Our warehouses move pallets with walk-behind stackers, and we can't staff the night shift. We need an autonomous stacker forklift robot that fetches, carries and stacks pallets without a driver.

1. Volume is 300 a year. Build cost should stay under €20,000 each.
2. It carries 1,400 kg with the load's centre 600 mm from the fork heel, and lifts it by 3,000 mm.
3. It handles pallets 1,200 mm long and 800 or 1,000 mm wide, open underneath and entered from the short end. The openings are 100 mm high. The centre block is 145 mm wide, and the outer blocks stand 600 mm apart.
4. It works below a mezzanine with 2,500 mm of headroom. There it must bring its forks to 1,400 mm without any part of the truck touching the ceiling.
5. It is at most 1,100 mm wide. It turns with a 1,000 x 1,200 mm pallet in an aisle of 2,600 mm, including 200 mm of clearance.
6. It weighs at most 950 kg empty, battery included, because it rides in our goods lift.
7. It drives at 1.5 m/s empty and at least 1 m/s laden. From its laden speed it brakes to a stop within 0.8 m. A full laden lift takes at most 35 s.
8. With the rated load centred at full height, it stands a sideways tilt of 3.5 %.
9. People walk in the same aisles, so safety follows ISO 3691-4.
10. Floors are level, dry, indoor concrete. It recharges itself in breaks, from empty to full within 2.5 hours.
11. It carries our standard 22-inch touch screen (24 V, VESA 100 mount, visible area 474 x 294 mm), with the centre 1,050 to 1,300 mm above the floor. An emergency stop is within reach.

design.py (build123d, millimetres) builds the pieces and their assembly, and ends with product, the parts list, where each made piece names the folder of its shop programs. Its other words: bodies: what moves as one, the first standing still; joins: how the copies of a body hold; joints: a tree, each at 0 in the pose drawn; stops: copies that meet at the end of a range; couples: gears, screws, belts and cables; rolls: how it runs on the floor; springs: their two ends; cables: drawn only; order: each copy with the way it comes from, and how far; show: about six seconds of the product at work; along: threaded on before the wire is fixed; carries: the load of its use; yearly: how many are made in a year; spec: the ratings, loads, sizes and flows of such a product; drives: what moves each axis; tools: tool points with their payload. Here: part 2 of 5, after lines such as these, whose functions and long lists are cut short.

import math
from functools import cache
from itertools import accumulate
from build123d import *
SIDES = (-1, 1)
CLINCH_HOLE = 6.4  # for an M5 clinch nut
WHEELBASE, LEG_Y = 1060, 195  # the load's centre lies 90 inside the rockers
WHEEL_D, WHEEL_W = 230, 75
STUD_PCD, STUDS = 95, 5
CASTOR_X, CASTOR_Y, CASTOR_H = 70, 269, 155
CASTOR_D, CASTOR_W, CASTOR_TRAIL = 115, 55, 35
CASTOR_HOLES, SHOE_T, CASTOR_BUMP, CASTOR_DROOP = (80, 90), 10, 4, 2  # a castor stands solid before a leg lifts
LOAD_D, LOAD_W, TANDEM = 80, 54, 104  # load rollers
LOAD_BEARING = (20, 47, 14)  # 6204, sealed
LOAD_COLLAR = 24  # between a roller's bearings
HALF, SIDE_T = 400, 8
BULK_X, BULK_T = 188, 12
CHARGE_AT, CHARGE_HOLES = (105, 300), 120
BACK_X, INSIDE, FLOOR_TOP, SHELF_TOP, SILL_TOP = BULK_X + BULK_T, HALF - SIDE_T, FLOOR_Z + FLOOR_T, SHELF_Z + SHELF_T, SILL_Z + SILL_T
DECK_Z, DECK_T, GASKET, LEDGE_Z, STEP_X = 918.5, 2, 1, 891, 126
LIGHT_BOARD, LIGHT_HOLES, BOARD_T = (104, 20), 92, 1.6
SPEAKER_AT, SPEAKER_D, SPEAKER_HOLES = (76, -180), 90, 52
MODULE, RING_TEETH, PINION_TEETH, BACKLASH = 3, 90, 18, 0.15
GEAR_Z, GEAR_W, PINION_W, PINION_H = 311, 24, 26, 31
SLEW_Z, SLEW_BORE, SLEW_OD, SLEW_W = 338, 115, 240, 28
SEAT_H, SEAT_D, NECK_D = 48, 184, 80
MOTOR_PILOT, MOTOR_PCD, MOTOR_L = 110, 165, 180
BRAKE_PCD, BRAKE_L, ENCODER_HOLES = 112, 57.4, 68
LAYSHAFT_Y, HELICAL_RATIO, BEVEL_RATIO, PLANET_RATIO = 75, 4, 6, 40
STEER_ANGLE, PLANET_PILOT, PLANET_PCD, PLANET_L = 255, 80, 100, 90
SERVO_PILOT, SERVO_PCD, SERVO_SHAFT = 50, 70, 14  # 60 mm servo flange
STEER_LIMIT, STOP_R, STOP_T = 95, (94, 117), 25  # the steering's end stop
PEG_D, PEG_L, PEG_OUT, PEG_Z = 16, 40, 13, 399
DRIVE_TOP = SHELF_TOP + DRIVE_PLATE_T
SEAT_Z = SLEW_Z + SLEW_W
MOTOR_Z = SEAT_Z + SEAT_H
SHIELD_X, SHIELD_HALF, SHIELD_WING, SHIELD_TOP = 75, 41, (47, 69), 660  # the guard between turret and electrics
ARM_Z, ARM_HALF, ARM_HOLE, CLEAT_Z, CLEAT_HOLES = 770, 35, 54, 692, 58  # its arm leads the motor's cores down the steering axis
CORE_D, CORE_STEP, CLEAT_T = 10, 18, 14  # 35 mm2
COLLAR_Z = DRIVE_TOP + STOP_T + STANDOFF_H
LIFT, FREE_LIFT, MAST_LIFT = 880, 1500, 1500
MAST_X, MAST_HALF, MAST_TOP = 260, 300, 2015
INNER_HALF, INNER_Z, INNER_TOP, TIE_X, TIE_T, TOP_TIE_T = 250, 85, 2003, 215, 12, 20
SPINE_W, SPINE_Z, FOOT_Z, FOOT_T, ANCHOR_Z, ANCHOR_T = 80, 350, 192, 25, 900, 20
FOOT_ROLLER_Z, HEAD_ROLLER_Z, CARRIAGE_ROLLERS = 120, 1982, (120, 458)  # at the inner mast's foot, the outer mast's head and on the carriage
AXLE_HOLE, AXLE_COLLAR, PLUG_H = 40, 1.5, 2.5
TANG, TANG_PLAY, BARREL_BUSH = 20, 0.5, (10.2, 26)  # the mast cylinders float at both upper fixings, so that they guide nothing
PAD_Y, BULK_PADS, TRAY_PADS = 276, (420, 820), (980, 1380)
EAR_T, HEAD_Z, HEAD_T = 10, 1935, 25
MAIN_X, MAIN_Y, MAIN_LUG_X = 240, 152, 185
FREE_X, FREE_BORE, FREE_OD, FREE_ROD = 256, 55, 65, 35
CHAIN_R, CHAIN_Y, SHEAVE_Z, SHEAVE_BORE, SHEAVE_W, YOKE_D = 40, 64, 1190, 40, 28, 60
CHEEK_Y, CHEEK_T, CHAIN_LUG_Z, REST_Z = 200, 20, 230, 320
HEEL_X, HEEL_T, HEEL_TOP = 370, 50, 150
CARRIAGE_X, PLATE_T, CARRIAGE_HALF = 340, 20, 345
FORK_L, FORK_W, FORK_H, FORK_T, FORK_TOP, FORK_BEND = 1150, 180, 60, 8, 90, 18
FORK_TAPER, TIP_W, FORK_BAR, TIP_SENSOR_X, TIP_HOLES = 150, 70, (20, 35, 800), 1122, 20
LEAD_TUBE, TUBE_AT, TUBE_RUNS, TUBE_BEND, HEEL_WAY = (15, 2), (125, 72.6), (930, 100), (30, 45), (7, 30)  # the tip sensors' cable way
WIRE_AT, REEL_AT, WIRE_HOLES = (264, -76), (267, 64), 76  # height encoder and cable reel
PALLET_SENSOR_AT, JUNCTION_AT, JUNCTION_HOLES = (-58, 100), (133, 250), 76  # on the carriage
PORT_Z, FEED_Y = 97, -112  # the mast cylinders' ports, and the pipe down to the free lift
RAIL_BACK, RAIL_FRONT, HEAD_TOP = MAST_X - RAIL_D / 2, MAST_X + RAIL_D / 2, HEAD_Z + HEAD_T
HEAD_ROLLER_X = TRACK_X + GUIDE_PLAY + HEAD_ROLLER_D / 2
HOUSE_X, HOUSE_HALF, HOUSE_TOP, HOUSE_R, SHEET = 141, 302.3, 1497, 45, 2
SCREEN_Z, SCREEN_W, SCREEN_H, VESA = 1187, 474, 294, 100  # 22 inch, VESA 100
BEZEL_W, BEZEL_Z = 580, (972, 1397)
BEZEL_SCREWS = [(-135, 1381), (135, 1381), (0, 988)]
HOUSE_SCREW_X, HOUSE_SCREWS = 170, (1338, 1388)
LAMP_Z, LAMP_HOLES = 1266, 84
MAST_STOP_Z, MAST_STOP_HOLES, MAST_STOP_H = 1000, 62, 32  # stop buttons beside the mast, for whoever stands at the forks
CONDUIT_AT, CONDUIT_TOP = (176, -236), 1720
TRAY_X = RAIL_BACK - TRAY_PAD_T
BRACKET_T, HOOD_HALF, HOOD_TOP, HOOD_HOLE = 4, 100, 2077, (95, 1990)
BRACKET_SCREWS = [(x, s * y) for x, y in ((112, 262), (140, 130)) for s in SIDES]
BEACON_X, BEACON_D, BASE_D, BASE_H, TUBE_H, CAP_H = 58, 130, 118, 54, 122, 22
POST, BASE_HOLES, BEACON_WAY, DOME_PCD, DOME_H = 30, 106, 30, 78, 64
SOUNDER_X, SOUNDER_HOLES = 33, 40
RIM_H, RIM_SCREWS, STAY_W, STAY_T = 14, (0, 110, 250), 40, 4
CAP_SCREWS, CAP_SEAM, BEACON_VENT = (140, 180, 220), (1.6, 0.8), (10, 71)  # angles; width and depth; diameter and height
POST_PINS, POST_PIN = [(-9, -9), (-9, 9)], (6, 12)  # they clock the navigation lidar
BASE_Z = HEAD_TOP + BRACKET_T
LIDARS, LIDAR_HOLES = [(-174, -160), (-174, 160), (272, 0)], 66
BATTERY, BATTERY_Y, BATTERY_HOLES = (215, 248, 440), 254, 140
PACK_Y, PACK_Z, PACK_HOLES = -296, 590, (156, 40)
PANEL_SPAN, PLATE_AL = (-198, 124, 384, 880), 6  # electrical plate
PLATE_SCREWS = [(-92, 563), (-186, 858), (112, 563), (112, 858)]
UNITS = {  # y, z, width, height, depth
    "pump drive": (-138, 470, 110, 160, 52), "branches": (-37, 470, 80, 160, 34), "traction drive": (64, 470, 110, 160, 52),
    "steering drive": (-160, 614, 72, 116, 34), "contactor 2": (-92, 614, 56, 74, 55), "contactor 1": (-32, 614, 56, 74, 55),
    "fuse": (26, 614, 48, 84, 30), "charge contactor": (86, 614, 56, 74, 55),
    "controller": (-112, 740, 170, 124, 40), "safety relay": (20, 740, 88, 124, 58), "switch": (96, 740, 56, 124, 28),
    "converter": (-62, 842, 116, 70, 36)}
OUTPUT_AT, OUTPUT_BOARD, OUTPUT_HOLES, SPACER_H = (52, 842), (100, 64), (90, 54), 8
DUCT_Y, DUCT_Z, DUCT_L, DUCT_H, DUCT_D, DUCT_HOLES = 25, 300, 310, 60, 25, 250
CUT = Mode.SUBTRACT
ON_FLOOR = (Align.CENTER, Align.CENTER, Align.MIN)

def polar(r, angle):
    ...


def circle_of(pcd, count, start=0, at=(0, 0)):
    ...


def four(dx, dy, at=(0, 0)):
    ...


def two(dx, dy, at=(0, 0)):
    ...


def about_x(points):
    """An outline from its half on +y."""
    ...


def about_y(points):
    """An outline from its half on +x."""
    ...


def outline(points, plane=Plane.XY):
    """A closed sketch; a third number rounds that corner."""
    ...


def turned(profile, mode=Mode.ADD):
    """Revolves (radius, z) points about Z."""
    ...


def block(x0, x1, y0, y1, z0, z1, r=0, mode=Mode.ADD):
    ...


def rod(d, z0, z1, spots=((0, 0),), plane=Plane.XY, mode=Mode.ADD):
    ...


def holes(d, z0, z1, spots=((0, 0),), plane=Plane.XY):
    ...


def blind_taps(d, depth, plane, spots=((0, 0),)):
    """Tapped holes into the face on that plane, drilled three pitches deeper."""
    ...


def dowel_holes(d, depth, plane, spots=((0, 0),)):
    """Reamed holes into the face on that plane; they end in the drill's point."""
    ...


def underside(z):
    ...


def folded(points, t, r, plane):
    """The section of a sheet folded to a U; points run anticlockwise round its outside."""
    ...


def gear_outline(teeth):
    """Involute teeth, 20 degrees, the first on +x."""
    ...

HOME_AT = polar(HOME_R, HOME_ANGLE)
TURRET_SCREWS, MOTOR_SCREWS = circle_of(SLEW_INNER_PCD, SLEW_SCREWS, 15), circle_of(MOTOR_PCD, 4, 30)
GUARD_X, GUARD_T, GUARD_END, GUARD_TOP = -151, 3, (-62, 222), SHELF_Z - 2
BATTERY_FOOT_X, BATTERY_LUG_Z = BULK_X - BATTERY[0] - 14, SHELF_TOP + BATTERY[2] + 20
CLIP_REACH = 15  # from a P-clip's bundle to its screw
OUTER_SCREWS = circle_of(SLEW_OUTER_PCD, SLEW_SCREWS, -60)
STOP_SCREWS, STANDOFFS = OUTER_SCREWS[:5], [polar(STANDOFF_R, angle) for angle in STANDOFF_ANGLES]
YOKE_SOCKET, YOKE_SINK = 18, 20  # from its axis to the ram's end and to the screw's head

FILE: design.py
def make_carriage_cheek():  # its top and its shoulder are the free lift's stops
    front, heel, top, back, rest = CARRIAGE_X, HEEL_X - HEEL_T, INNER_TOP - FREE_LIFT, TIE_X + 2, REST_Z + 8
    with BuildPart() as cheek:
        extrude(outline([(227, 82, 15), (heel, 82), (heel, HEEL_TOP), (front, HEEL_TOP), (front, top), (back, top, 15), (back, rest), (227, rest)]), CHEEK_T)
        holes(AXLE_HOLE, 0, CHEEK_T, [(MAST_X, z) for z in CARRIAGE_ROLLERS])
    return cheek.part


def make_chain_lug():
    with BuildPart() as lug:
        extrude(outline(about_x([(-14, 14, 8), (CARRIAGE_X - FREE_X - CHAIN_R, 30)])), ANCHOR_T)
        holes(13, 0, ANCHOR_T)
    return lug.part


KNEE_X, TIP_SLOPE = FORK_L - FORK_TAPER, (FORK_W - TIP_W) / 2 / FORK_TAPER


def make_fork():
    w, relief = FORK_W / 2, KNEE_X + FORK_T
    flat = w - FORK_T - FORK_BEND
    with BuildPart() as fork:
        extrude(folded([(w, -FORK_H), (w, 0), (-w, 0), (-w, -FORK_H)], FORK_T, FORK_BEND, Plane.YZ), KNEE_X)
        # past a relief for the bends, the tip tapers from the full width
        extrude(outline(about_x([(KNEE_X, flat), (relief, flat), (relief, w - FORK_T * TIP_SLOPE, 4), (FORK_L, TIP_W / 2, 20)])), -FORK_T)
        block(WHEELBASE - HEEL_X - 95, WHEELBASE - HEEL_X + 95, -36, 36, -FORK_T, 0, r=12, mode=CUT)  # over the rollers
        with Locations(*two(TIP_HOLES, 0, (TIP_SENSOR_X, 0))):
            CounterSinkHole(2.25, 4.5, counter_sink_angle=90)
    return fork.part


def make_fork_bar():
    w, h, length = FORK_BAR
    with BuildPart() as bar:
        block(0, length, -w / 2, w / 2, -h / 2, h / 2)
    return bar.part


def make_lead_tube():  # lies in the fork's inner corner, beside the leg, and turns toward the sensor past the leg's end
    (d, wall), (first, last), (angle, r) = LEAD_TUBE, TUBE_RUNS, TUBE_BEND
    with BuildPart() as tube:
        with BuildLine() as path:
            Line((0, 0), (first, 0))
            bend = JernArc((first, 0), (1, 0), r, angle)
            PolarLine(bend @ 1, last, angle)
        with BuildSketch(Plane.YZ):
            Circle(d / 2)
            Circle(d / 2 - wall, mode=CUT)
        sweep(path=path.wire())
    return tube.part


def make_tip_rib():  # carries the fork's side along the taper, so that a pallet's block slides by
    start, low = FORK_T * TIP_SLOPE, FORK_T - FORK_H
    with BuildPart() as rib:
        extrude(outline([(start, 0), (start, low), (25, low, 60), (142, -22, 10), (142, 0)]), FORK_T)
    return rib.part


# ---------------------------------------------------------------- Drive

def make_ring_gear():
    top, r = SLEW_Z - GEAR_Z, SLEW_BORE / 2 - 0.02
    with BuildPart() as gear:
        extrude(gear_outline(RING_TEETH), GEAR_W, dir=(0, 0, 1))
        turned([(0, GEAR_W), (80, GEAR_W), (80, top), (r, top), (r, top + 4), (r - 1, top + 5), (0, top + 5)])
        turned([(0, 0), (NECK_D / 2 + 1, 0), (NECK_D / 2, 1), (NECK_D / 2, top + 5), (0, top + 5)], CUT)
        holes(9, 0, top, TURRET_SCREWS)
        blind_taps(4, 10, Plane.XY.offset(GEAR_W), [HOME_AT])
    return gear.part


PINION_BORE, KEY_W, KEY_TOP = 20, 6, 12.8  # DIN 6885 keyway


def make_steering_pinion():
    r = PINION_BORE / 2
    with BuildPart() as pinion:
        extrude(gear_outline(PINION_TEETH), PINION_W, dir=(0, 0, 1))
        rod(38, PINION_W, PINION_H)
        turned([(0, 0), (r, 0), (r, PINION_H - 0.5), (r + 0.5, PINION_H), (0, PINION_H)], CUT)
        block(0, KEY_TOP, -KEY_W / 2, KEY_W / 2, 0, PINION_H, mode=CUT)
    return pinion.part


SEAT_SINK, SEAT_TAPS = 9, 16


def make_motor_seat():
    r, rim, pilot = SLEW_BORE / 2 - 0.02, SEAT_D / 2, MOTOR_PILOT / 2
    with BuildPart() as seat:
        turned([(45, -5), (r - 1, -5), (r, -4), (r, 0), (80, 0), (80, 8), (rim, 8), (rim, SEAT_H), (pilot + 0.5, SEAT_H),
                (pilot, SEAT_H - 0.5), (pilot, SEAT_H - 5), (45, SEAT_H - 5)])
        holes(9, 0, SEAT_H, TURRET_SCREWS)
        holes(14, SEAT_H - SEAT_SINK, SEAT_H, TURRET_SCREWS)
        blind_taps(8, SEAT_TAPS, Plane.XY.offset(SEAT_H), MOTOR_SCREWS)
        dowel_holes(PEG_D, PEG_L - PEG_OUT, Plane(noseward(-rim, 0, PEG_Z - SEAT_Z)))
    return seat.part


def make_steering_stop():  # the peg in the motor seat meets its ends
    dx, dy = polar(PEG_D / 2, 90 - STEER_LIMIT)
    end = [(x + dx, y + dy) for x, y in (polar(r, 180 - STEER_LIMIT) for r in (50, 150))]
    with BuildPart() as stop:
        rod(2 * STOP_R[1], 0, STOP_T)
        holes(2 * STOP_R[0], 0, STOP_T)
        extrude(outline(about_x(end + [(150, 150)])), STOP_T, mode=Mode.INTERSECT)
        holes(9, 0, STOP_T, STOP_SCREWS)
        blind_taps(6, 12, Plane.XY.offset(STOP_T), STANDOFFS)
    return stop.part


def make_turret_collar():  # roofs the ring that the motor's screw heads sweep
    with BuildPart() as collar:
        extrude(outline(about_x([(20, 116, 8), (76, 92, 30), (102, 44, 30)])), GUARD_T)
        holes(2 * (SHIELD_X - GUARD_T - 1), 0, GUARD_T)
        holes(6.6, 0, GUARD_T, STANDOFFS)
    return collar.part


def make_turret_guard():  # keeps the fixed leads off the motor as it steers
    x, t, foot = SHIELD_X, GUARD_T, COLLAR_Z + GUARD_T
    arm = [(x, SHIELD_TOP), (x, ARM_Z + t, 2 * t), (-ARM_HALF, ARM_Z + t), (-ARM_HALF, ARM_Z), (x - t, ARM_Z, t), (x - t, SHIELD_TOP)]
    with BuildPart() as guard:
        extrude(folded(about_x([SHIELD_WING, (x, SHIELD_HALF)]), t, t, Plane.XY.offset(foot)), SHIELD_TOP - foot)
        extrude(outline(arm, Plane.XZ), ARM_HALF, both=True)
        fillet(guard.edges().filter_by(Axis.Z).group_by(Axis.X)[0], 25)
        holes(ARM_HOLE, ARM_Z, ARM_Z + t)
        holes(4.5, 0, x, two(CLEAT_HOLES, 0, (0, CLEAT_Z)), Plane.YZ)
    return guard.part


# ---------------------------------------------------------------- Screen housing and head

TRAY_SCREWS = [(s * PAD_Y, z) for s in SIDES for z in TRAY_PADS]
SIDE_SCREWS = [(HOUSE_SCREW_X, z) for z in HOUSE_SCREWS]
LAMP_SCREWS = two(0, LAMP_HOLES, (HOUSE_SCREW_X, LAMP_Z))
MAST_STOP_SCREWS = two(0, MAST_STOP_HOLES, (HOUSE_SCREW_X, MAST_STOP_Z))


def make_screen_tray():
    front = HOUSE_X + 10
    with BuildPart() as tray:
        extrude(folded([(front, -MAST_HALF), (TRAY_X, -MAST_HALF), (TRAY_X, MAST_HALF), (front, MAST_HALF)], SHEET, SHEET, Plane.XY.offset(LEDGE_Z + 4)), 550)
        top = about_y([(MAST_HALF - 2 * SHEET, LEDGE_Z + 554), (MAST_HALF - 2 * SHEET, HOUSE_TOP - 4, HOUSE_R - 4)])
        extrude(outline(top, Plane.YZ.offset(TRAY_X)), -SHEET)
        holes(7.5, 0, BACK_X, TRAY_SCREWS, Plane.YZ)
        holes(4.5, 0, BACK_X, four(VESA, VESA, (0, SCREEN_Z)), Plane.YZ)
        holes(CLINCH_HOLE, -HALF, HALF, SIDE_SCREWS + LAMP_SCREWS + MAST_STOP_SCREWS, Plane.XZ)
        holes(12, -HALF, HALF, [(HOUSE_SCREW_X, LAMP_Z), (HOUSE_SCREW_X, MAST_STOP_Z)], Plane.XZ)
    return tray.part


def make_housing_band():
    w, low = HOUSE_HALF, LEDGE_Z + 0.5
    with BuildPart() as band:
        extrude(folded([(w, low), (w, HOUSE_TOP), (-w, HOUSE_TOP), (-w, low)], SHEET, HOUSE_R - SHEET, Plane.YZ.offset(HOUSE_X)), BACK_X - HOUSE_X)
        holes(5.5, -HALF, HALF, SIDE_SCREWS + LAMP_SCREWS + MAST_STOP_SCREWS, Plane.XZ)
        holes(12, -HALF, HALF, [(HOUSE_SCREW_X, LAMP_Z), (HOUSE_SCREW_X, MAST_STOP_Z)], Plane.XZ)
        holes(25.3, HOUSE_TOP - SHEET, HOUSE_TOP, [CONDUIT_AT])
    return band.part


def make_housing_front():
    w = HOUSE_HALF - SHEET
    with BuildPart() as front:
        extrude(outline(about_y([(w, LEDGE_Z + 0.5), (w, HOUSE_TOP - SHEET, HOUSE_R - SHEET)])), SHEET)
        block(-SCREEN_W / 2 - 3, SCREEN_W / 2 + 3, SCREEN_Z - SCREEN_H / 2 - 3, SCREEN_Z + SCREEN_H / 2 + 3, 0, SHEET, r=4, mode=CUT)
        holes(CLINCH_HOLE, 0, SHEET, BEZEL_SCREWS)
    return front.part


def make_bezel():
    with BuildPart() as bezel:
        block(-BEZEL_W / 2, BEZEL_W / 2, *BEZEL_Z, 0, SHEET, r=6)
        block(-SCREEN_W / 2, SCREEN_W / 2, SCREEN_Z - SCREEN_H / 2, SCREEN_Z + SCREEN_H / 2, 0, SHEET, r=3, mode=CUT)
        holes(5.5, 0, SHEET, BEZEL_SCREWS)
    return bezel.part


def make_lidar_bracket():
    with BuildPart() as bracket:
        extrude(outline(about_x([(-6, 48, 30), (48, 112, 20), (98, 288, 8), (164, 288, 6), (164, 115, 6), (BACK_X, 115, 6)])), BRACKET_T)
        holes(6.6, 0, BRACKET_T, BRACKET_SCREWS)
        holes(5.5, 0, BRACKET_T, two(0, BASE_HOLES, (BEACON_X, 0)))
        holes(4.5, 0, BRACKET_T, two(0, SOUNDER_HOLES, (SOUNDER_X, 0)))
        holes(10, 0, BRACKET_T, [(SOUNDER_X, 0)])
    return bracket.part


def make_hood():
    w = HOOD_HALF
    with BuildPart() as hood:
        extrude(folded([(w, BASE_Z), (w, HOOD_TOP), (-w, HOOD_TOP), (-w, BASE_Z)], SHEET, SHEET, Plane.YZ), BACK_X)
        side = [(52, BASE_Z), (BACK_X, BASE_Z), (BACK_X, HOOD_TOP), (108, HOOD_TOP), (108, HOOD_TOP - 12), (76, 2002, 6), (52, 1998, 4)]
        extrude(outline(side, Plane.XZ), w, both=True, mode=Mode.INTERSECT)
        holes(BEACON_D + 22, HOOD_TOP - SHEET, HOOD_TOP, [(BEACON_X, 0)])
        holes(18, 0, w, [HOOD_HOLE], Plane.XZ)
    return hood.part


def make_hood_back():
    with BuildPart() as back:
        extrude(outline(about_y([(HOOD_HALF - SHEET, BASE_Z), (HOOD_HALF - SHEET, HOOD_TOP - SHEET, SHEET)])), SHEET)
    return back.part


TUBE_WALL, BASE_ROOF = 3, BASE_H - 6
FOAM_T, TUBE_SEAL = 2, 1.4  # the tube's seals, free and squeezed
SPIGOT_R = BEACON_D / 2 - TUBE_WALL - 0.2
STAY_HOLES = TUBE_H + RIM_H


def on_rim(angle, z):
    """The tangent plane on the beacon's outside: z out of it, y up."""
    return Plane(Rot(0, 0, angle) * Pos(BEACON_D / 2, 0, z) * Plane.YZ.location)


def make_beacon_base():
    r, rim = BASE_D / 2, BEACON_D / 2
    with BuildPart() as base:
        turned([(r - 12, 0), (r, 0), (r, BASE_H - RIM_H - 6), (rim, BASE_H - RIM_H), (rim, BASE_H), (SPIGOT_R, BASE_H), (SPIGOT_R, BASE_H + 2.5),
                (SPIGOT_R - 0.5, BASE_H + 3), (0, BASE_H + 3), (0, BASE_ROOF), (r - 12, BASE_ROOF)])
        holes(9, 0, BASE_H + 3)
        holes(14, 0, BASE_H + 3, [(BEACON_WAY, 0)])
        holes(POST_PIN[0], 0, BASE_H + 3, POST_PINS)
        holes(20, 0, r + 1, [(0, 23)], Plane.YZ)  # cable way from the hood
        for angle in RIM_SCREWS:
            blind_taps(5, 10, on_rim(angle, BASE_H - RIM_H / 2))
        blind_taps(5, 10, underside(0), two(0, BASE_HOLES))
    return base.part


def make_beacon_tube():
    with BuildPart() as tube:
        rod(BEACON_D, TUBE_SEAL, TUBE_H - TUBE_SEAL)
        holes(BEACON_D - 2 * TUBE_WALL, 0, TUBE_H)
        holes(BEACON_VENT[0], -2 * TUBE_WALL, 1, plane=on_rim(180, BEACON_VENT[1]))
    return tube.part


def make_beacon_stay():
    with BuildPart() as stay:
        block(-STAY_W / 2, STAY_W / 2, -TUBE_H / 2 - RIM_H, TUBE_H / 2 + RIM_H, 0, STAY_T, r=3)
        holes(5.5, 0, STAY_T, two(0, STAY_HOLES))
    return stay.part


POST_H, POST_BOARD_X, PIN_DEPTH = TUBE_H - 6, 9, 7


def make_beacon_post():
    with BuildPart() as post:
        Box(POST, POST, POST_H)
        blind_taps(8, 16, Plane.XY.offset(POST_H / 2))
        blind_taps(8, 16, underside(-POST_H / 2))
        for s in SIDES:
            blind_taps(3, 9, Plane(facing(s, 0, s * POST / 2, 0)), two(0, LIGHT_HOLES, (POST_BOARD_X, 0)))
            dowel_holes(POST_PIN[0], PIN_DEPTH, Plane((0, 0, s * POST_H / 2), (1, 0, 0), (0, 0, s)), POST_PINS)
    return post.part


CAP_WEB, CAP_WAY, DOME_SCREWS, DOME_TAPS = 6, (BEACON_WAY - 5, 0), circle_of(DOME_PCD, 3, 60), 10


def make_lidar_seat():
    rim, (wide, deep) = BEACON_D / 2, CAP_SEAM
    seam = [(rim, RIM_H), (rim - deep, RIM_H), (rim - deep, RIM_H + wide), (rim, RIM_H + wide)]
    with BuildPart() as seat:
        turned([(0, -3), (SPIGOT_R - 0.5, -3), (SPIGOT_R, -2.5), (SPIGOT_R, 0), (rim, 0), *seam, (rim, CAP_H - 3), (rim - 3, CAP_H), (0, CAP_H)])
        holes(9, -3, CAP_H)
        holes(14, CAP_WEB, CAP_H)
        holes(14, -3, CAP_H, [CAP_WAY])
        dowel_holes(POST_PIN[0], PIN_DEPTH, underside(-3), POST_PINS)
        blind_taps(4, DOME_TAPS, Plane.XY.offset(CAP_H), DOME_SCREWS)
        for angle in (RIM_SCREWS[0], *CAP_SCREWS):
            blind_taps(5, 10, on_rim(angle, RIM_H / 2))
    return seat.part


# ---------------------------------------------------------------- Electrics

def unit_screws(name):
    y, z, _, height, _ = UNITS[name]
    return two(0, height - 10, (y, z))


UNIT_SCREWS = [p for name in UNITS for p in unit_screws(name)]


def make_electrical_plate():
    with BuildPart() as plate:
        block(*PANEL_SPAN, 0, PLATE_AL, r=6)
        holes(6.6, 0, PLATE_AL, PLATE_SCREWS)
        holes(4, 0, PLATE_AL, UNIT_SCREWS)
        holes(3, 0, PLATE_AL, four(*OUTPUT_HOLES, OUTPUT_AT))
    return plate.part


def make_output_board():
    with BuildPart() as board:
        Box(*OUTPUT_BOARD, BOARD_T, align=ON_FLOOR)
        holes(3.2, 0, BOARD_T, four(*OUTPUT_HOLES))
    return board.part


def make_light_board():
    with BuildPart() as board:
        Box(*LIGHT_BOARD, BOARD_T, align=ON_FLOOR)
        holes(3.2, 0, BOARD_T, two(LIGHT_HOLES, 0))
    return board.part


# ---------------------------------------------------------------- Bought: fasteners and bearings

def hex_socket(af, top, depth):
    extrude(outline([polar(af / math.sqrt(3), 60 * k) for k in range(6)], Plane.XY.offset(top)), -depth, mode=CUT)


@cache
def make_cap_screw(d, length):  # ISO 4762
    head, key = {3: (5.5, 2.5), 4: (7, 3), 5: (8.5, 4), 6: (10, 5), 8: (13, 6), 10: (16, 8), 12: (18, 10)}[d]
    with BuildPart() as screw:
        turned([(0, -length), (d / 2, -length), (d / 2, 0), (head / 2, 0), (head / 2, 0.9 * d), (head / 2 - 0.1 * d, d), (0, d)])
        hex_socket(key, d, 0.55 * d)
    return screw.part


@cache
def make_button_screw(d, length):  # ISO 7380
    head, key = {4: (7.6, 2.5), 5: (9.5, 3), 6: (10.5, 4), 10: (17.5, 6)}[d]
    with BuildPart() as screw:
        turned([(0, -length), (d / 2, -length), (d / 2, 0), (head / 2, 0), (head / 2, 0.08 * d), (0.38 * head, 0.55 * d, 0.4 * d), (0, 0.55 * d)])
        hex_socket(key, 0.55 * d, 0.33 * d)
    return screw.part


def make_countersunk_screw(d, length):  # ISO 10642
    with BuildPart() as screw:
        turned([(0, -length), (d / 2, -length), (d / 2, -0.62 * d), (1.12 * d, 0), (0, 0)])
        hex_socket(2.5, 0, 0.4 * d)
    return screw.part


def make_set_screw(d, length):  # ISO 4026
    with BuildPart() as screw:
        rod(d, -length, 0)
        hex_socket(d / 2, 0, d / 2)
    return screw.part


@cache
def make_nut(d, af, height):
    with BuildPart() as nut:
        with BuildSketch():
            RegularPolygon(af / 2, 6, major_radius=False)
        extrude(amount=height)
        holes(d, 0, height)
    return nut.part


def make_dowel(d, length):  # ISO 2338
    with BuildPart() as dowel:
        rod(d, 0, length)
        chamfer(dowel.edges().filter_by(GeomType.CIRCLE), d / 10)
    return dowel.part


def make_clinch_nut():
    with BuildPart() as nut:
        turned([(2.5, -0.9), (CLINCH_HOLE / 2, -0.9), (CLINCH_HOLE / 2, 0), (4.35, 0), (4.35, 2), (2.5, 2)])
    return nut.part


THICK_WASHER, RAM_WASHER, PAD_WASHER = (8.4, 23, 4), (10.5, 30, 2.5), (6.4, 12, 1.6)  # DIN 6340, ISO 7093, ISO 7089


def make_ring(bore, outside, width):
    with BuildPart() as ring:
        rod(outside, 0, width)
        holes(bore, 0, width)
        chamfer(ring.edges().filter_by(GeomType.CIRCLE), 0.3)
    return ring.part


SLEEVE_L = 5.5


def make_cover_sleeve():  # takes the screw's preload off the plastic
    with BuildPart() as sleeve:
        turned([(3.1, 0), (5.5, 0), (5.5, SLEEVE_L - 1), (8.5, SLEEVE_L - 1), (8.5, SLEEVE_L), (3.1, SLEEVE_L)])
    return sleeve.part


def make_standoff(d, af, height, stud, depth):
    with BuildPart() as standoff:
        with BuildSketch():
            RegularPolygon(af / 2, 6, major_radius=False)
        extrude(amount=height)
        rod(d, -stud, 0)
        holes(d, height - depth, height)
    return standoff.part


def make_shaft_circlip(groove, width):  # DIN 471
    r, t = groove / 2, width - 0.1
    with BuildPart() as clip:
        rod(2 * r + 7, 0, t, [(0, 0.9)])
        block(-8, 8, -r - 6, -r + 3, 0, t, r=1)
        holes(2 * r, 0, t)
        block(-2.5, 2.5, -2 * r, 0, 0, t, mode=CUT)
        holes(2.5, 0, t, two(10.5, 0, (0, -r - 2.8)))
    return clip.part


ROLLER_RACE, HEAD_RACE, SHEAVE_RACE = 60, 42, 54  # between the inner and the outer ring
SHEAVE_D, TREAD_D, SHEAVE_FLANGE = 88, 2 * CHAIN_R - 12, 3  # the tread takes leaf chain LH0844, 19.7 wide


def make_track_roller(d, width, race):
    with BuildPart() as roller:
        rod(d, 1, width - 1)
        chamfer(roller.edges().filter_by(GeomType.CIRCLE), 1)
        holes(race + 0.1, 0, width)
    return roller.part


def make_chain_sheave():
    low, high = SHEAVE_FLANGE + 0.5, SHEAVE_W - SHEAVE_FLANGE - 0.5
    with BuildPart() as sheave:
        rod(SHEAVE_D, 0.5, SHEAVE_W - 0.5)
        chamfer(sheave.edges().filter_by(GeomType.CIRCLE), 1)
        turned([(TREAD_D / 2, low), (SHEAVE_D, low), (SHEAVE_D, high), (TREAD_D / 2, high)], CUT)
        holes(SHEAVE_RACE + 0.1, 0, SHEAVE_W)
    return sheave.part


SLEW_R, SLEW_V = 89, 8  # the rollers' circle and their track


def make_slewing_outer_ring():
    r, mid = SLEW_R + 0.25, SLEW_W / 2
    with BuildPart() as ring:
        turned([(r, 0), (SLEW_OD / 2, 0), (SLEW_OD / 2, SLEW_W), (r, SLEW_W), (r, mid + SLEW_V), (r + SLEW_V, mid), (r, mid - SLEW_V)])
        chamfer(ring.edges().filter_by(GeomType.CIRCLE).group_by(SortBy.RADIUS)[-1], 1.5)
        holes(8, 0, SLEW_W, OUTER_SCREWS)
    return ring.part


def make_slewing_inner_ring():
    r, mid = SLEW_R, SLEW_W / 2
    with BuildPart() as ring:
        turned([(r, 0), (r, mid - SLEW_V), (r + SLEW_V, mid), (r, mid + SLEW_V), (r, SLEW_W), (SLEW_BORE / 2, SLEW_W), (SLEW_BORE / 2, 0)])
        holes(9, 0, SLEW_W, TURRET_SCREWS)
    return ring.part


# ---------------------------------------------------------------- Bought: wheels and drives

def make_load_roller():
    w, seat, collar = LOAD_W / 2, LOAD_BEARING[1] / 2 - 0.008, LOAD_COLLAR / 2
    with BuildPart() as roller:
        turned([(20, -collar), (seat, -collar), (seat, -w), (LOAD_D / 2, -w, 3), (LOAD_D / 2, w, 3), (seat, w), (seat, collar), (20, collar)])
    return roller.part


def make_castor_plate():
    with BuildPart() as plate:
        block(-55, 55, -60, 60, -6, 0, r=10)
        rod(70, -14, -6)
        turned([(0, -14), (10, -14), (10, -24.2), (16, -24.2), (16, -28), (0, -28)])  # king pin
        holes(9, -6, 0, four(*CASTOR_HOLES))
    return plate.part


CASTOR_AXLE = (CASTOR_TRAIL, CASTOR_D / 2 - CASTOR_H)


def make_castor_fork():
    x, z = CASTOR_AXLE
    with BuildPart() as fork:
        extrude(outline([(-35, -14.1), (-35, -28), (x - 12, z - 18, 14), (x + 20, z - 14, 14), (38, -14.1)], Plane.XZ), 34, both=True)
        block(-40, 70, -CASTOR_W / 2 - 0.5, CASTOR_W / 2 + 0.5, -CASTOR_H, -24.1, mode=CUT)
        holes(20.1, -30, 0)
        rod(15, -34, 34, [CASTOR_AXLE], Plane.XZ)
    return fork.part


def make_castor_wheel():
    half = [(7.55, CASTOR_W / 2), (18, CASTOR_W / 2), (22, 12), (40, 12), (44, CASTOR_W / 2 - 1), (CASTOR_D / 2, CASTOR_W / 2 - 1, 5)]
    with BuildPart() as wheel:
        turned(half + [(r, -z, *more) for r, z, *more in half[::-1]])
    return wheel.part


WEB = (5, 20)  # the drive wheel's web, along its axle
AXLE = Plane((0, 0, WHEEL_D / 2), (1, 0, 0), (0, 1, 0))


def make_drive_tyre():
    with BuildPart() as tyre:
        turned([(92, -WHEEL_W / 2), (WHEEL_D / 2, -WHEEL_W / 2, 8), (WHEEL_D / 2, WHEEL_W / 2, 8), (92, WHEEL_W / 2)])
    return tyre.part


def make_drive_rim():
    w = WHEEL_W / 2
    with BuildPart() as rim:
        turned([(30, WEB[0]), (78, WEB[0], 5), (82, -w), (92, -w), (92, w), (82, w), (78, WEB[1], 5), (30, WEB[1])])
        holes(13, *WEB, circle_of(STUD_PCD, STUDS))
    return rim.part


def make_gearbox_case():
    lay = [(0, LAYSHAFT_Y)]
    with BuildPart() as case:
        rod(166, 238, GEAR_Z)
        rod(136, 238, 289, lay)
        rod(NECK_D - 0.04, GEAR_Z, GEAR_Z + 43)
        rod(64, 170, 238, lay)
        rod(170, 43, 100, plane=AXLE)
        rod(70, 100, 112, plane=AXLE)
        holes(124, 246, 270, lay)
        holes(36.1, 246, GEAR_Z + 43)
        holes(55.1, GEAR_Z + 7.9, GEAR_Z + 24.1)
        holes(26.1, 160, 280, lay)
        holes(152, 50, 92, plane=AXLE)
        holes(40.1, 40, 106, plane=AXLE)
        holes(8, GEAR_Z - 19, GEAR_Z, TURRET_SCREWS)
    return case.part


def make_gearbox_input():
    with BuildPart() as shaft:
        rod(29.5, 246.2, 270)  # helical pinion, at its pitch circle
        rod(36, 270, MOTOR_Z - 6)
        rod(55, GEAR_Z + 8, GEAR_Z + 24)  # its bearing
        holes(19, MOTOR_Z - 42, MOTOR_Z)
        block(0, 12.3, -KEY_W / 2, KEY_W / 2, MOTOR_Z - 42, MOTOR_Z, mode=CUT)
    return shaft.part


def make_gearbox_layshaft():
    with BuildPart() as shaft:  # bevel pinion below, helical wheel above
        turned([(0, 165), (8, 165), (11.7, 187), (11.7, 192), (13, 192), (13, 248), (60, 248), (60, 268), (13, 268), (13, 279.8), (0, 279.8)])
    return shaft.part


def make_gearbox_output():
    with BuildPart() as shaft:  # pilot, hub flange, shaft and crown wheel
        turned([(0, 2), (29, 2), (29.97, 3), (29.97, WEB[1]), (62, WEB[1]), (62, 36), (20, 36), (20, 50.2), (72, 50.2), (72, 62.8), (50, 66.5),
                (48, 62), (20, 62), (20, 105.8), (0, 105.8)])
        rod(12, -10, WEB[1], circle_of(STUD_PCD, STUDS))
    return shaft.part


MOTOR_FLANGE, GLAND_X, GLAND_TOP = 12, -84, 170
CORE_YS = [k * CORE_STEP for k in (-1, 0, 1)]


def make_traction_stator():
    with BuildPart() as stator:
        rod(SEAT_D, 0, MOTOR_FLANGE)
        rod(MOTOR_PILOT - 0.04, -3.5, 0)
        rod(135, MOTOR_FLANGE, MOTOR_L)
        block(-100, -60, -30, 30, 95, 155, r=6)  # terminal box, with a gland for each phase
        rod(16, 155, GLAND_TOP, [(GLAND_X, y) for y in CORE_YS])
        holes(72, 25, MOTOR_L - 25)
        holes(20.1, -4, MOTOR_L)
        holes(9, 0, MOTOR_FLANGE, MOTOR_SCREWS)
        holes(6, MOTOR_L - 15, MOTOR_L, circle_of(BRAKE_PCD, 3))
    return stator.part

def make_traction_rotor():
    with BuildPart() as rotor:
        rod(19, -40, -4)
        rod(20, -4, MOTOR_L + 35)
        rod(70, 25.2, MOTOR_L - 25.2)
        rod(10, MOTOR_L + 35, MOTOR_L + BRAKE_L + 18)
        block(0, 12, -KEY_W / 2, KEY_W / 2, -37, -9)  # keys
        block(0, 12.5, -KEY_W / 2, KEY_W / 2, MOTOR_L + 10, MOTOR_L + 28)
    return rotor.part


def make_brake_body():
    with BuildPart() as body:
        rod(128, 0, 9)
        rod(10, 9, 18.2, circle_of(BRAKE_PCD, 3))
        rod(128, 18.2, BRAKE_L)
        chamfer(body.edges().group_by(Axis.Z)[-1], 1.3)
        holes(35, 0, BRAKE_L)
        holes(6.4, 0, BRAKE_L, circle_of(BRAKE_PCD, 3))
        holes(4, BRAKE_L - 8, BRAKE_L, two(0, ENCODER_HOLES))
    return body.part


def make_brake_disc():
    with BuildPart() as disc:
        turned([(10, 9.1), (47.5, 9.1), (47.5, 18.1), (17, 18.1), (17, 29), (10, 29)])
        block(0, KEY_TOP, -KEY_W / 2, KEY_W / 2, 9, 29, mode=CUT)
    return disc.part


def make_motor_encoder():
    with BuildPart() as encoder:
        rod(56, 0, 28)
        block(-8, 8, -40, 40, 0, 3, r=5)
        holes(10.1, 0, 20)
        holes(4.5, 0, 3, two(0, ENCODER_HOLES))
    return encoder.part


PLANET_NOSE, PLANET_FLANGE = 35, 10
PINION_Z = GEAR_Z - 1


def make_planetary_case():
    with BuildPart() as case:
        block(-44, 44, -44, 44, 0, PLANET_FLANGE, r=10)
        rod(PLANET_PILOT - 0.04, -PLANET_NOSE, PLANET_L)
        holes(25.1, -PLANET_NOSE, 0)
        holes(62, 0, 55)
        holes(26.1, 55, PLANET_L)
        holes(SERVO_PILOT, PLANET_L - 4, PLANET_L)
        holes(6.6, 0, PLANET_FLANGE, circle_of(PLANET_PCD, 4, 45))
        holes(5, PLANET_L - 12, PLANET_L, circle_of(SERVO_PCD, 4, 45))
    return case.part


def make_planetary_carrier():
    end = PINION_Z - DRIVE_TOP
    with BuildPart() as carrier:
        rod(60, 0.2, 40)
        rod(25, end + PINION_H, 0.2)
        rod(PINION_BORE - 0.02, end + 0.5, end + PINION_H)
        block(0, KEY_TOP - 0.3, -KEY_W / 2, KEY_W / 2, end + 3, end + 28)
        holes(8, end, end + 20)
    return carrier.part


def make_planetary_sun():
    with BuildPart() as sun:
        rod(26, 40.2, PLANET_L - 5)
        rod(42, 46, 54.9)  # its bearing
        holes(SERVO_SHAFT, PLANET_L - 31, PLANET_L)
        block(0, 9.3, -2.5, 2.5, PLANET_L - 31, PLANET_L, mode=CUT)
    return sun.part


SERVO_FLANGE, SERVO_L, SERVO_TOP = 7, 125, 141
SERVO_GLANDS = [(13 * k, 0) for k in (1.5, 0.5, -0.5, -1.5)]


def make_servo_stator():
    with BuildPart() as stator:
        block(-30, 30, -30, 30, 0, SERVO_L, r=4)
        holes(15, SERVO_FLANGE, SERVO_L, circle_of(SERVO_PCD + 4, 4, 45))
        rod(SERVO_PILOT - 0.04, -3, 0)
        block(-27, 27, -10, 10, SERVO_L, SERVO_TOP - 4, r=3)  # terminal box: three phases and the encoder
        rod(11, SERVO_L, SERVO_TOP, SERVO_GLANDS)
        holes(32, 12, 90)
        holes(SERVO_SHAFT + 0.1, -3, 105)
        holes(5.5, 0, SERVO_FLANGE, circle_of(SERVO_PCD, 4, 45))
    return stator.part


def make_servo_rotor():
    with BuildPart() as rotor:
        rod(SERVO_SHAFT, -30, 104)
        rod(31, 12.2, 89.8)
        block(0, 9, -2.5, 2.5, -28, -8)
    return rotor.part


SWITCH_L, PALLET_SENSOR_L = 50, 54


def make_proximity_switch():
    with BuildPart() as switch:
        rod(12, 0, SWITCH_L)
        rod(8, SWITCH_L, SWITCH_L + 10)
    return switch.part


def make_pallet_sensor():
    with BuildPart() as sensor:
        rod(12, 0, PALLET_SENSOR_L)
        holes(9, 0, 0.5)  # lens
    return sensor.part


# ---------------------------------------------------------------- Bought: hydraulics

MAIN_BOTTOM, MAIN_GLAND, MAIN_END, MAIN_LUG_T, MAIN_SHIM = 110, 1905, 1950, 10, 2
MAIN_TOP, TANG_TOP = HEAD_TOP + MAIN_SHIM + MAIN_LUG_T, INNER_TOP + TOP_TIE_T + TANG_PLAY
G38, G14, G_PITCH, STUD_L, PORT_DEPTH = 16.66, 13.16, 1.337, 10, 13  # ISO 228 ports
BOSS_D, MAIN_PORT, FREE_PORT, EXTENSION_L = 24, 24, 62, 44
UNION, UNION_ARM = 24, 36  # a banjo's body, and from its middle to the end of its nut
HEAD_PORT, HEAD_PORT_Z = MAIN_Y + FEED_Y - UNION / 2, INNER_TOP - 32


def make_mast_barrel():
    with BuildPart() as barrel:
        rod(40, SILL_TOP, MAIN_END)
        rod(16, SILL_TOP - 15, SILL_TOP)
        block(-36, 0, -14, 14, MAIN_END - 25, MAIN_END)  # its lug reaches up round the plunger's head
        block(-36, -22, -14, 14, MAIN_END, MAIN_TOP)
        block(MAIN_LUG_X - MAIN_X - 19, -22, -19, 19, HEAD_TOP + MAIN_SHIM, MAIN_TOP, r=5)
        rod(BOSS_D, -MAIN_PORT, 0, [(0, PORT_Z)], Plane.YZ)  # G3/8 port with its hose-burst valve
        holes(G38, -MAIN_PORT, PORT_DEPTH - MAIN_PORT, [(0, PORT_Z)], Plane.YZ)
        holes(32, MAIN_BOTTOM, MAIN_GLAND)
        holes(25.1, MAIN_GLAND, INNER_TOP)
        holes(BARREL_BUSH[1] - 0.08, HEAD_TOP, INNER_TOP, [(MAIN_LUG_X - MAIN_X, 0)])
    return barrel.part


def make_mast_ram():
    with BuildPart() as ram:
        rod(25, MAIN_BOTTOM, INNER_TOP)
        rod(31.8, MAIN_GLAND - MAST_LIFT - 20, MAIN_GLAND - MAST_LIFT)
        turned([(0, MAIN_END + 4), (16, MAIN_END + 4), (16, INNER_TOP - 0.3), (13.5, INNER_TOP), (0, INNER_TOP)])  # the tie rests on its crowned shoulder
        block(-TANG / 2, TANG / 2, -TANG / 2, TANG / 2, INNER_TOP - 1, TANG_TOP, r=3)
        rod(BOSS_D, -HEAD_PORT, 0, [(0, HEAD_PORT_Z)], Plane.XZ)  # G3/8: the oil for the free lift leaves here
        holes(G38, -HEAD_PORT, PORT_DEPTH - HEAD_PORT, [(0, HEAD_PORT_Z)], Plane.XZ)
        holes(10, TANG_TOP - 20, TANG_TOP)
    return ram.part


FREE_Z = FOOT_Z + FOOT_T
FREE_BOTTOM, PISTON_L = FREE_Z + 25, 80
FEED = Plane((0, 0, FREE_BOTTOM), (0, 0, 1), (MAIN_X - FREE_X, FEED_Y, 0))  # the free lift's port faces its pipe


def make_free_lift_barrel():
    gland = FREE_BOTTOM + PISTON_L + FREE_LIFT / 2
    with BuildPart() as barrel:
        rod(FREE_OD, FREE_Z, gland + 45)
        rod(16, FOOT_Z + 1, FREE_Z)
        rod(22, 0, FREE_PORT, plane=FEED)  # hose-burst valve with a 12L coupling
        holes(8, FOOT_Z, FOOT_Z + 20)
        holes(FREE_BORE, FREE_BOTTOM, gland)
        holes(FREE_ROD + 0.1, gland, gland + 45)
    return barrel.part


RAM_TOP = SHEAVE_Z - YOKE_SOCKET


def make_free_lift_ram():
    with BuildPart() as ram:
        rod(FREE_BORE - 0.1, FREE_BOTTOM, FREE_BOTTOM + PISTON_L)
        rod(FREE_ROD, FREE_BOTTOM, RAM_TOP)
        chamfer(ram.edges().sort_by(Axis.Z)[-1], 1)
        holes(10, RAM_TOP - 26, RAM_TOP)
    return ram.part


def hexagon(af, z0, z1, plane=Plane.XY):
    extrude(outline([polar(af / math.sqrt(3), 60 * k) for k in range(6)], plane.offset(z0)), z1 - z0)


def make_port_extension():
    with BuildPart() as extension:
        hexagon(22, 0, EXTENSION_L)
        rod(G38, -STUD_L, 0)
        holes(G38, EXTENSION_L - PORT_DEPTH, EXTENSION_L)
        holes(9, -STUD_L, EXTENSION_L)
    return extension.part


def make_banjo_union(*outlets):  # outlets: the angles of its nuts
    with BuildPart() as union:
        Box(UNION, UNION, UNION, align=ON_FLOOR)
        hexagon(22, UNION, UNION + 7)
        rod(G38, -STUD_L, 0)
        for angle in outlets:
            arm = Plane((0, 0, UNION / 2), (0, 0, 1), (*polar(1, angle), 0))
            rod(18, 0, UNION_ARM, plane=arm)
            hexagon(22, UNION_ARM - 15, UNION_ARM, arm)
    return union.part


def make_port_plug():
    with BuildPart() as plug:
        rod(22, 0, 5)
        rod(G38, -STUD_L, 0)
        hex_socket(8, 5, 7)
    return plug.part


PRESSURE_SENSOR_L = 50


def make_pressure_sensor():
    with BuildPart() as sensor:
        hexagon(19, 0, 10)
        rod(18, 10, PRESSURE_SENSOR_L)
        rod(G14, -STUD_L, 0)
    return sensor.part


ANCHOR_EYE = 42


def make_chain_anchor():
    with BuildPart() as anchor:
        rod(12, -ANCHOR_T - 20, 20)
        block(-8, 8, -10, 10, 20, ANCHOR_EYE + 8, r=2)
        block(-8, 8, -6.5, 6.5, 32, ANCHOR_EYE + 8, mode=CUT)
        rod(5, -10, 10, [(0, ANCHOR_EYE)], Plane.XZ)
    return anchor.part


PACK_AXIS, FILLER_AT, PACK_FLANGE, PACK_PORT, GAUGE_PORT = (-75, 0), (-220, 0), 8, (-124, 88), (-140, 46)
PACK_SCREWS = two(104, 104, PACK_AXIS)


def make_pump_manifold():
    with BuildPart() as manifold:
        block(-140, 0, -62, 62, -32, 32, r=4)
        block(-PACK_FLANGE, 0, -90, 90, -32, 32)
        rod(36, -190, -140, [(-25, 0)], Plane.YZ)  # lowering valve
        rod(22, -162, -140, [(10, 0)], Plane.YZ)  # relief valve
        rod(BOSS_D, -PACK_PORT[1], -62, [(PACK_PORT[0], 0)], Plane.XZ)
        holes(G38, -PACK_PORT[1], PORT_DEPTH - PACK_PORT[1], [(PACK_PORT[0], 0)], Plane.XZ)
        holes(G14, GAUGE_PORT[0], GAUGE_PORT[0] + PORT_DEPTH, [(GAUGE_PORT[1], 0)], Plane.YZ)
        holes(6.6, -32, 32, PACK_SCREWS)
        holes(9, -PACK_FLANGE, 0, four(*PACK_HOLES), Plane.YZ)
    return manifold.part


def make_pump_motor():
    with BuildPart() as motor:
        rod(125, 32, 205, [PACK_AXIS])
        fillet(motor.edges().sort_by(Axis.Z)[-1], 10)
        rod(12, 205, 217, two(50, 0, PACK_AXIS))
        block(-139, -11, -64, 64, 32, 32 + PACK_FLANGE, r=10)
        holes(6.6, 32, 32 + PACK_FLANGE, PACK_SCREWS)
    return motor.part


def make_oil_tank():
    with BuildPart() as tank:
        block(-250, -10, -74, 72, -220, -32, r=22)  # the cylinders draw 3.3 l
        block(-247, -13, -71, 69, -217, -35, r=19, mode=CUT)
        rod(36, -32, -18, [FILLER_AT])  # vented filler cap
        block(-110, -40, -35, 35, -110, -34, r=10)  # gear pump and suction pipe
        rod(16, -205, -110, [PACK_AXIS])
        rod(16, -50, -34, PACK_SCREWS)
        holes(6, -46, -32, PACK_SCREWS)
        holes(4, -36, -18, [FILLER_AT])
    return tank.part


# ---------------------------------------------------------------- Bought: electrics

CONNECTOR_X, CONNECTOR_Y, CONNECTOR, POLE_STEP, BMS_AT = 80, -45, (70, 80, 33), 35, (10, -80)  # on the battery's lid
PLUG_NOSE, CONNECTOR_WALL = 25, 4


def make_battery():
    (depth, width, height), (wide, long, high) = BATTERY, CONNECTOR
    front, inside = BULK_X - depth, wide / 2 - CONNECTOR_WALL
    with BuildPart() as battery:
        block(front - 42, front + 20, -65, 65, 160, 176, r=14)  # handle
        block(front - 30, front, -53, 53, 160, 176, mode=CUT)
        block(front, BULK_X, -width / 2, width / 2, 0, height, r=8)
        block(BATTERY_FOOT_X - 12, 0, -85, 85, 0, 4)
        block(BULK_X - 4, BULK_X, -85, 85, height, height + 30)
        for x in (front + 25, BULK_X - 31):  # lifting eyes
            extrude(outline(about_y([(22, height), (22, height + 40, 18)]), Plane.YZ.offset(x)), 6)
            holes(22, x, x + 6, [(0, height + 20)], Plane.YZ)
        block(CONNECTOR_X - wide / 2, CONNECTOR_X + wide / 2, CONNECTOR_Y, CONNECTOR_Y + long, height, height + high, r=3)
        block(CONNECTOR_X - inside, CONNECTOR_X + inside, CONNECTOR_Y, CONNECTOR_Y + PLUG_NOSE, height + CONNECTOR_WALL, height + high - CONNECTOR_WALL, mode=CUT)
        rod(20, height, height + 12, [BMS_AT])
        holes(9, 0, 4, two(0, BATTERY_HOLES, (BATTERY_FOOT_X, 0)))
        holes(9, BULK_X - 4, BULK_X, two(BATTERY_HOLES, 0, (0, BATTERY_LUG_Z - SHELF_TOP)), Plane.YZ)
    return battery.part


def make_battery_plug():
    wide, long, high = CONNECTOR
    with BuildPart() as plug:
        extrude(outline(about_y([(wide / 2, 0), (wide / 2, high + 30, 10)]), Plane.XZ.offset(long - 22)), 12)  # grip
        extrude(outline(about_y([(wide / 2 - 8, 0), (wide / 2 - 8, high + 22, 4)]), Plane.XZ), long, mode=CUT)
        block(-wide / 2, wide / 2, -long, 0, 0, high, r=3)
        block(CONNECTOR_WALL - wide / 2, wide / 2 - CONNECTOR_WALL, 0, PLUG_NOSE, CONNECTOR_WALL, high - CONNECTOR_WALL)
    return plug.part


UNIT_FOOT, SOCKET_H = 3, 6
CONTACTOR_SOCKETS, PHASES = [("out", "in"), ("coil", "mirror")], ("u", "v", "w")
SOCKETS = {  # in rows from the bottom, each from the near side
    "pump drive": [("service", "plus", "motor plus"), ("valve", "enable", "minus"), ("motor minus", "can in", "can out")],
    "branches": [("pump plus", "steering minus"), ("charge return", "in"), ("logic return", "traction plus"), ("steering plus", "pump minus"),
                 ("return", "traction minus")],
    "traction drive": [("service", "encoder", "can in"), ("minus", "plus", "enable"), PHASES],
    "steering drive": [("minus", "can out", "plus"), ("service", "encoder", "home"), ("can in", "angle", "enable"), PHASES],
    "contactor 1": CONTACTOR_SOCKETS, "contactor 2": CONTACTOR_SOCKETS, "charge contactor": CONTACTOR_SOCKETS,
    "fuse": [("charge", "battery"), ("main", "logic")],
    "controller": [("forks", "can", "charge", "safety"), ("pressure", "service", "key", "ethernet"), ("speaker", "supply", "battery", "outputs")],
    "safety relay": [("contactor 1", "height", "contactor 1 mirror", "scanner 2"), ("steering drive", "scanner 1", "bumper 2", "traction drive"),
                     ("bumper 1", "angle", "service", "charge contactor mirror"), ("scanner 3", "contactor 2 mirror", "controller", "mast"),
                     ("pilot", "pump drive", "speed", "contactor 2"), ("brake", "supply", "stop", "reset")],
    "switch": [("scanner 3", "scanner 1", "scanner 2"), ("service", "controller", "spare"), ("screen", "navigation", "supply")],
    "converter": [("controller", "minus", "safety relay"), ("plus", "switch", "output board")]}


def make_unit(name):  # a cased unit on a foot, its sockets or studs on its face
    (_, _, width, height, depth), columns, rows = UNITS[name], len(SOCKETS[name][0]), len(SOCKETS[name])
    with BuildPart() as unit:
        block(-width / 2, width / 2, -height / 2, height / 2, 0, UNIT_FOOT, r=3)
        block(-width / 2, width / 2, 11 - height / 2, height / 2 - 11, UNIT_FOOT, depth - SOCKET_H, r=4)
        with Locations((0, 0, depth - SOCKET_H)):
            with GridLocations(width / columns, (height - 22) / rows, columns, rows):
                Box(16, 14, SOCKET_H, align=ON_FLOOR)
        holes(4.5, 0, UNIT_FOOT, two(0, height - 10))
    return unit.part


DUCT_WALL, CLIP_BAND, LOOM_D, LEAD_D = 2, 1.6, 15, 9


def make_cable_duct():
    with BuildPart() as duct:
        block(-DUCT_L / 2, DUCT_L / 2, -DUCT_H / 2, DUCT_H / 2, 0, DUCT_D - DUCT_WALL)
        block(-DUCT_L, DUCT_L, DUCT_WALL - DUCT_H / 2, DUCT_H / 2 - DUCT_WALL, DUCT_WALL, DUCT_D, mode=CUT)
        holes(5.5, 0, DUCT_WALL, two(DUCT_HOLES, 0))
    return duct.part


def make_duct_lid():
    with BuildPart() as lid:
        block(-DUCT_L / 2, DUCT_L / 2, -DUCT_H / 2 - DUCT_WALL, DUCT_H / 2 + DUCT_WALL, DUCT_D - 8, DUCT_D)
        block(-DUCT_L, DUCT_L, -DUCT_H / 2, DUCT_H / 2, 0, DUCT_D - DUCT_WALL, mode=CUT)
    return lid.part


def make_p_clip(d):  # its bundle runs along y
    bundle = [(0, d / 2 + CLIP_BAND)]
    with BuildPart() as clip:
        rod(d + 2 * CLIP_BAND, -6, 6, bundle, Plane.XZ)
        block(0, CLIP_REACH + 6, -6, 6, 0, CLIP_BAND)
        holes(d, -6, 6, bundle, Plane.XZ)
        holes(5.3, 0, CLIP_BAND, [(CLIP_REACH, 0)])
    return clip.part


def make_core_cleat():  # its cores run along y
    with BuildPart() as cleat:
        block(-ARM_HALF, ARM_HALF, -8, 8, 0, CLEAT_T, r=3)
        holes(CORE_D, -8, 8, [(y, CLEAT_T / 2) for y in CORE_YS], Plane.XZ)
        holes(4, 0, CLEAT_T, two(CLEAT_HOLES, 0))
    return cleat.part


LIDAR_FOOT = 6


def make_obstacle_lidar():
    with BuildPart() as lidar:
        block(-40, 40, -40, 40, 0, LIDAR_FOOT, r=6)
        turned([(0, 0), (37, 0), (37, 58, 3), (29, 58), (34, 92), (34, 100, 3), (0, 100)])
        holes(5.5, 0, LIDAR_FOOT, two(LIDAR_HOLES, LIDAR_HOLES))
    return lidar.part


def make_navigation_lidar():
    with BuildPart() as lidar:
        turned([(0, 0), (45, 0), (45, 3), (34, 3), (34, 24), (32, 26), (29, DOME_H, 12), (0, DOME_H)])
        holes(4.5, 0, 3, DOME_SCREWS)
    return lidar.part


def make_sounder():
    with BuildPart() as sounder:
        turned([(0, 0), (0, -44), (32, -44, 6), (36, 0)])
        holes(4, -8, 0, two(0, SOUNDER_HOLES))
    return sounder.part


def make_height_encoder():
    with BuildPart() as encoder:
        block(-44, 44, -25, 25, 0, LIDAR_FOOT, r=5)
        block(-30, 30, -25, 25, LIDAR_FOOT, 66, r=5)
        rod(10, 66, 78, [(24, 0)])
        holes(5.5, 0, LIDAR_FOOT, two(WIRE_HOLES, 0))
    return encoder.part


REEL_D, REEL_Z, REEL_Y = 96, 56, 34


def make_cable_reel():  # its drum turns inside the case
    with BuildPart() as reel:
        block(-44, 44, -12, 14, 0, LIDAR_FOOT, r=5)
        block(-25, 25, -12, 14, LIDAR_FOOT, REEL_Z + 25, r=5)  # slip rings
        rod(REEL_D, -REEL_Y - 20, 20 - REEL_Y, [(0, REEL_Z)], Plane.XZ)
        holes(5.5, 0, LIDAR_FOOT, two(WIRE_HOLES, 0))
    return reel.part


JUNCTION = (70, 56, 40)


def make_junction_box():
    width, height, depth = JUNCTION
    with BuildPart() as box:
        block(-width / 2, width / 2, -height / 2, height / 2, 0, depth, r=4)
        block(-10, 10, -JUNCTION_HOLES / 2 - 8, JUNCTION_HOLES / 2 + 8, 0, LIDAR_FOOT, r=4)
        holes(5.5, 0, LIDAR_FOOT, two(0, JUNCTION_HOLES))
    return box.part


def make_tip_sensor():
    with BuildPart() as sensor:
        block(-18, 18, -10, 10, -20, 0, r=2)
        rod(12, 18, 20, [(0, -10)], Plane.YZ)
        holes(4, -9, 0, two(TIP_HOLES, 0))
    return sensor.part


def make_screen():
    depth = TRAY_X - HOUSE_X - 2 * SHEET - 1
    with BuildPart() as screen:
        block(-SCREEN_W / 2 - 14, SCREEN_W / 2 + 14, -SCREEN_H / 2 - 14, SCREEN_H / 2 + 14, -depth, 18 - depth, r=5)
        block(-120, 120, -100, 100, 18 - depth, 0, r=10)
        holes(4, -9, 0, four(VESA, VESA))
    return screen.part


def make_side_lamp():
    with BuildPart() as lamp:
        block(-29, 29, -55, 55, 0, 16, r=12)
        fillet(lamp.edges().group_by(Axis.Z)[-1], 6)
        holes(5.5, 0, 16, two(0, LAMP_HOLES))
        holes(10.5, 8, 16, two(0, LAMP_HOLES))
    return lamp.part


def make_mast_stop_box():
    with BuildPart() as box:
        block(-22, 22, -42, 42, 0, MAST_STOP_H, r=8)
        holes(5.5, 0, MAST_STOP_H, two(0, MAST_STOP_HOLES))
        holes(10.5, 8, MAST_STOP_H, two(0, MAST_STOP_HOLES))
    return box.part


def make_mast_stop():
    low, high = MAST_STOP_H + 6, MAST_STOP_H + 20
    with BuildPart() as button:
        turned([(0, MAST_STOP_H), (13, MAST_STOP_H), (13, low), (20, low, 1.5), (20, high, 6), (0, high)])
    return button.part


def make_speaker():
    with BuildPart() as speaker:
        turned([(0, 0), (SPEAKER_D / 2, 0), (SPEAKER_D / 2, 4, 2), (31, 4), (28, 12, 3), (0, 12)])
        holes(4, 9, 12, circle_of(18, 6) + circle_of(38, 12))
        holes(4.5, 0, 4, four(SPEAKER_HOLES, SPEAKER_HOLES))
    return speaker.part


def make_stop_button():
    with BuildPart() as button:
        turned([(0, -16), (11, -16), (11, 0), (15, 0), (15, 11), (9, 11), (9, 20), (20, 20, 1.5), (20, 39, 9), (0, 39)])
    return button.part


def make_stop_contacts():
    with BuildPart() as contacts:
        block(-15, 15, -15, 15, -22, -16, r=2)
        block(-10, 10, -19, 19, -47, -22)
    return contacts.part


def make_push_button(head, rise):
    with BuildPart() as button:
        turned([(0, -32), (9, -32), (9, -16), (11, -16), (11, 0), (head / 2, 0), (head / 2, rise - 2, 1), (head / 2 - 4, rise - 2), (head / 2 - 4, rise, 1), (0, rise)])
    return button.part


def make_key_switch():
    with BuildPart() as switch:
        add(make_push_button(30, 10))
        extrude(outline([(-5, 10), (5, 10), (11, 28, 4), (-11, 28, 4)], Plane.YZ), 1.2, both=True)
    return switch.part


def make_pilot_lamp():
    with BuildPart() as lamp:
        turned([(0, -20), (4, -20), (4, 0), (5.5, 0), (5.5, 3, 2), (0, 3)])
    return lamp.part


def make_charge_contacts():
    with BuildPart() as contacts:
        block(-72, 72, -40, 40, 0, 10, r=6)
        for s in SIDES:
            block(-48, 48, 20 * s - 12, 20 * s + 12, 10, 13, r=3)
        holes(6.6, 0, 10, two(CHARGE_HOLES, 0))
    return contacts.part


def make_cable_gland():
    with BuildPart() as gland:
        add(make_nut(6, 15, 5))
        turned([(3, -8), (6, -8), (6, 5), (7.5, 5), (7.5, 18, 4), (3, 18)])
    return gland.part


def make_conduit():
    length = CONDUIT_TOP - HOUSE_TOP
    ribs = [(r, z + dz) for z in range(24, length - 12, 14) for r, dz in ((14, 0), (17, 3), (17, 9), (14, 12))]
    with BuildPart() as conduit:
        turned([(10, -12), (12.5, -12), (12.5, 0), (18, 0), (18, 20), (14, 22), *ribs, (14, length), (10, length)])
    return conduit.part


def make_vent_plug():
    r, back = BEACON_VENT[0] / 2, -TUBE_WALL - 0.3
    with BuildPart() as plug:
        turned([(0, back - 2), (r - 0.5, back - 2), (r + 1, back), (r, back), (r, 0), (r + 2.5, 0), (r + 2.5, 2, 1.5), (0, 2)])
    return plug.part


def make_grommet(hole, t, lip=2):
    r = hole / 2
    with BuildPart() as grommet:
        turned([(r - 2, -2), (r + lip, -2), (r + lip, 0), (r, 0), (r, t), (r + 2, t), (r + 2, t + 2), (r - 2, t + 2)])
    return grommet.part


# ---------------------------------------------------------------- Places

def across(x, y=0, z=0):
    """A plate across the truck: its x along y, its y up, its thickness toward the forks."""
    return Pos(x, y, z) * Plane.YZ.location


def along(y, x=0, z=0):
    """A plate along the truck: its y up, its thickness toward -y."""
    return Pos(x, y, z) * Plane.XZ.location


def facing(side, x, y, z):
    """z points to that side of the truck."""
    return Plane((x, y, z), (1, 0, 0), (0, side, 0)).location


def noseward(x, y, z):
    """z points to the nose, y up."""
    return Plane((x, y, z), (0, -1, 0), (-1, 0, 0)).location


def pair(y, t):
    """Two plates along the truck, t thick, their outer faces at -y and +y."""
    return [along(t - y), along(y)]


def spread(places, piece):
    return [place * piece for place in places]


def pattern(place, spots, z=0):
    return [place * Pos(x, y, z) for x, y in spots]


OVER = Rot(180, 0, 0)
PLATE_X = BULK_X - PLATE_AL
ROLLER_AT = [(WHEELBASE + k * TANDEM / 2, s * LEG_Y, LOAD_D / 2) for s in SIDES for k in SIDES]
AXLE_AT = [(MAST_X, s * INNER_HALF, FOOT_ROLLER_Z) for s in SIDES] + [(MAST_X, s * CHEEK_Y, z + LIFT) for s in SIDES for z in CARRIAGE_ROLLERS]
HEAD_AT = [(HEAD_ROLLER_X, s * (MAST_HALF + EAR_T), HEAD_ROLLER_Z) for s in SIDES]
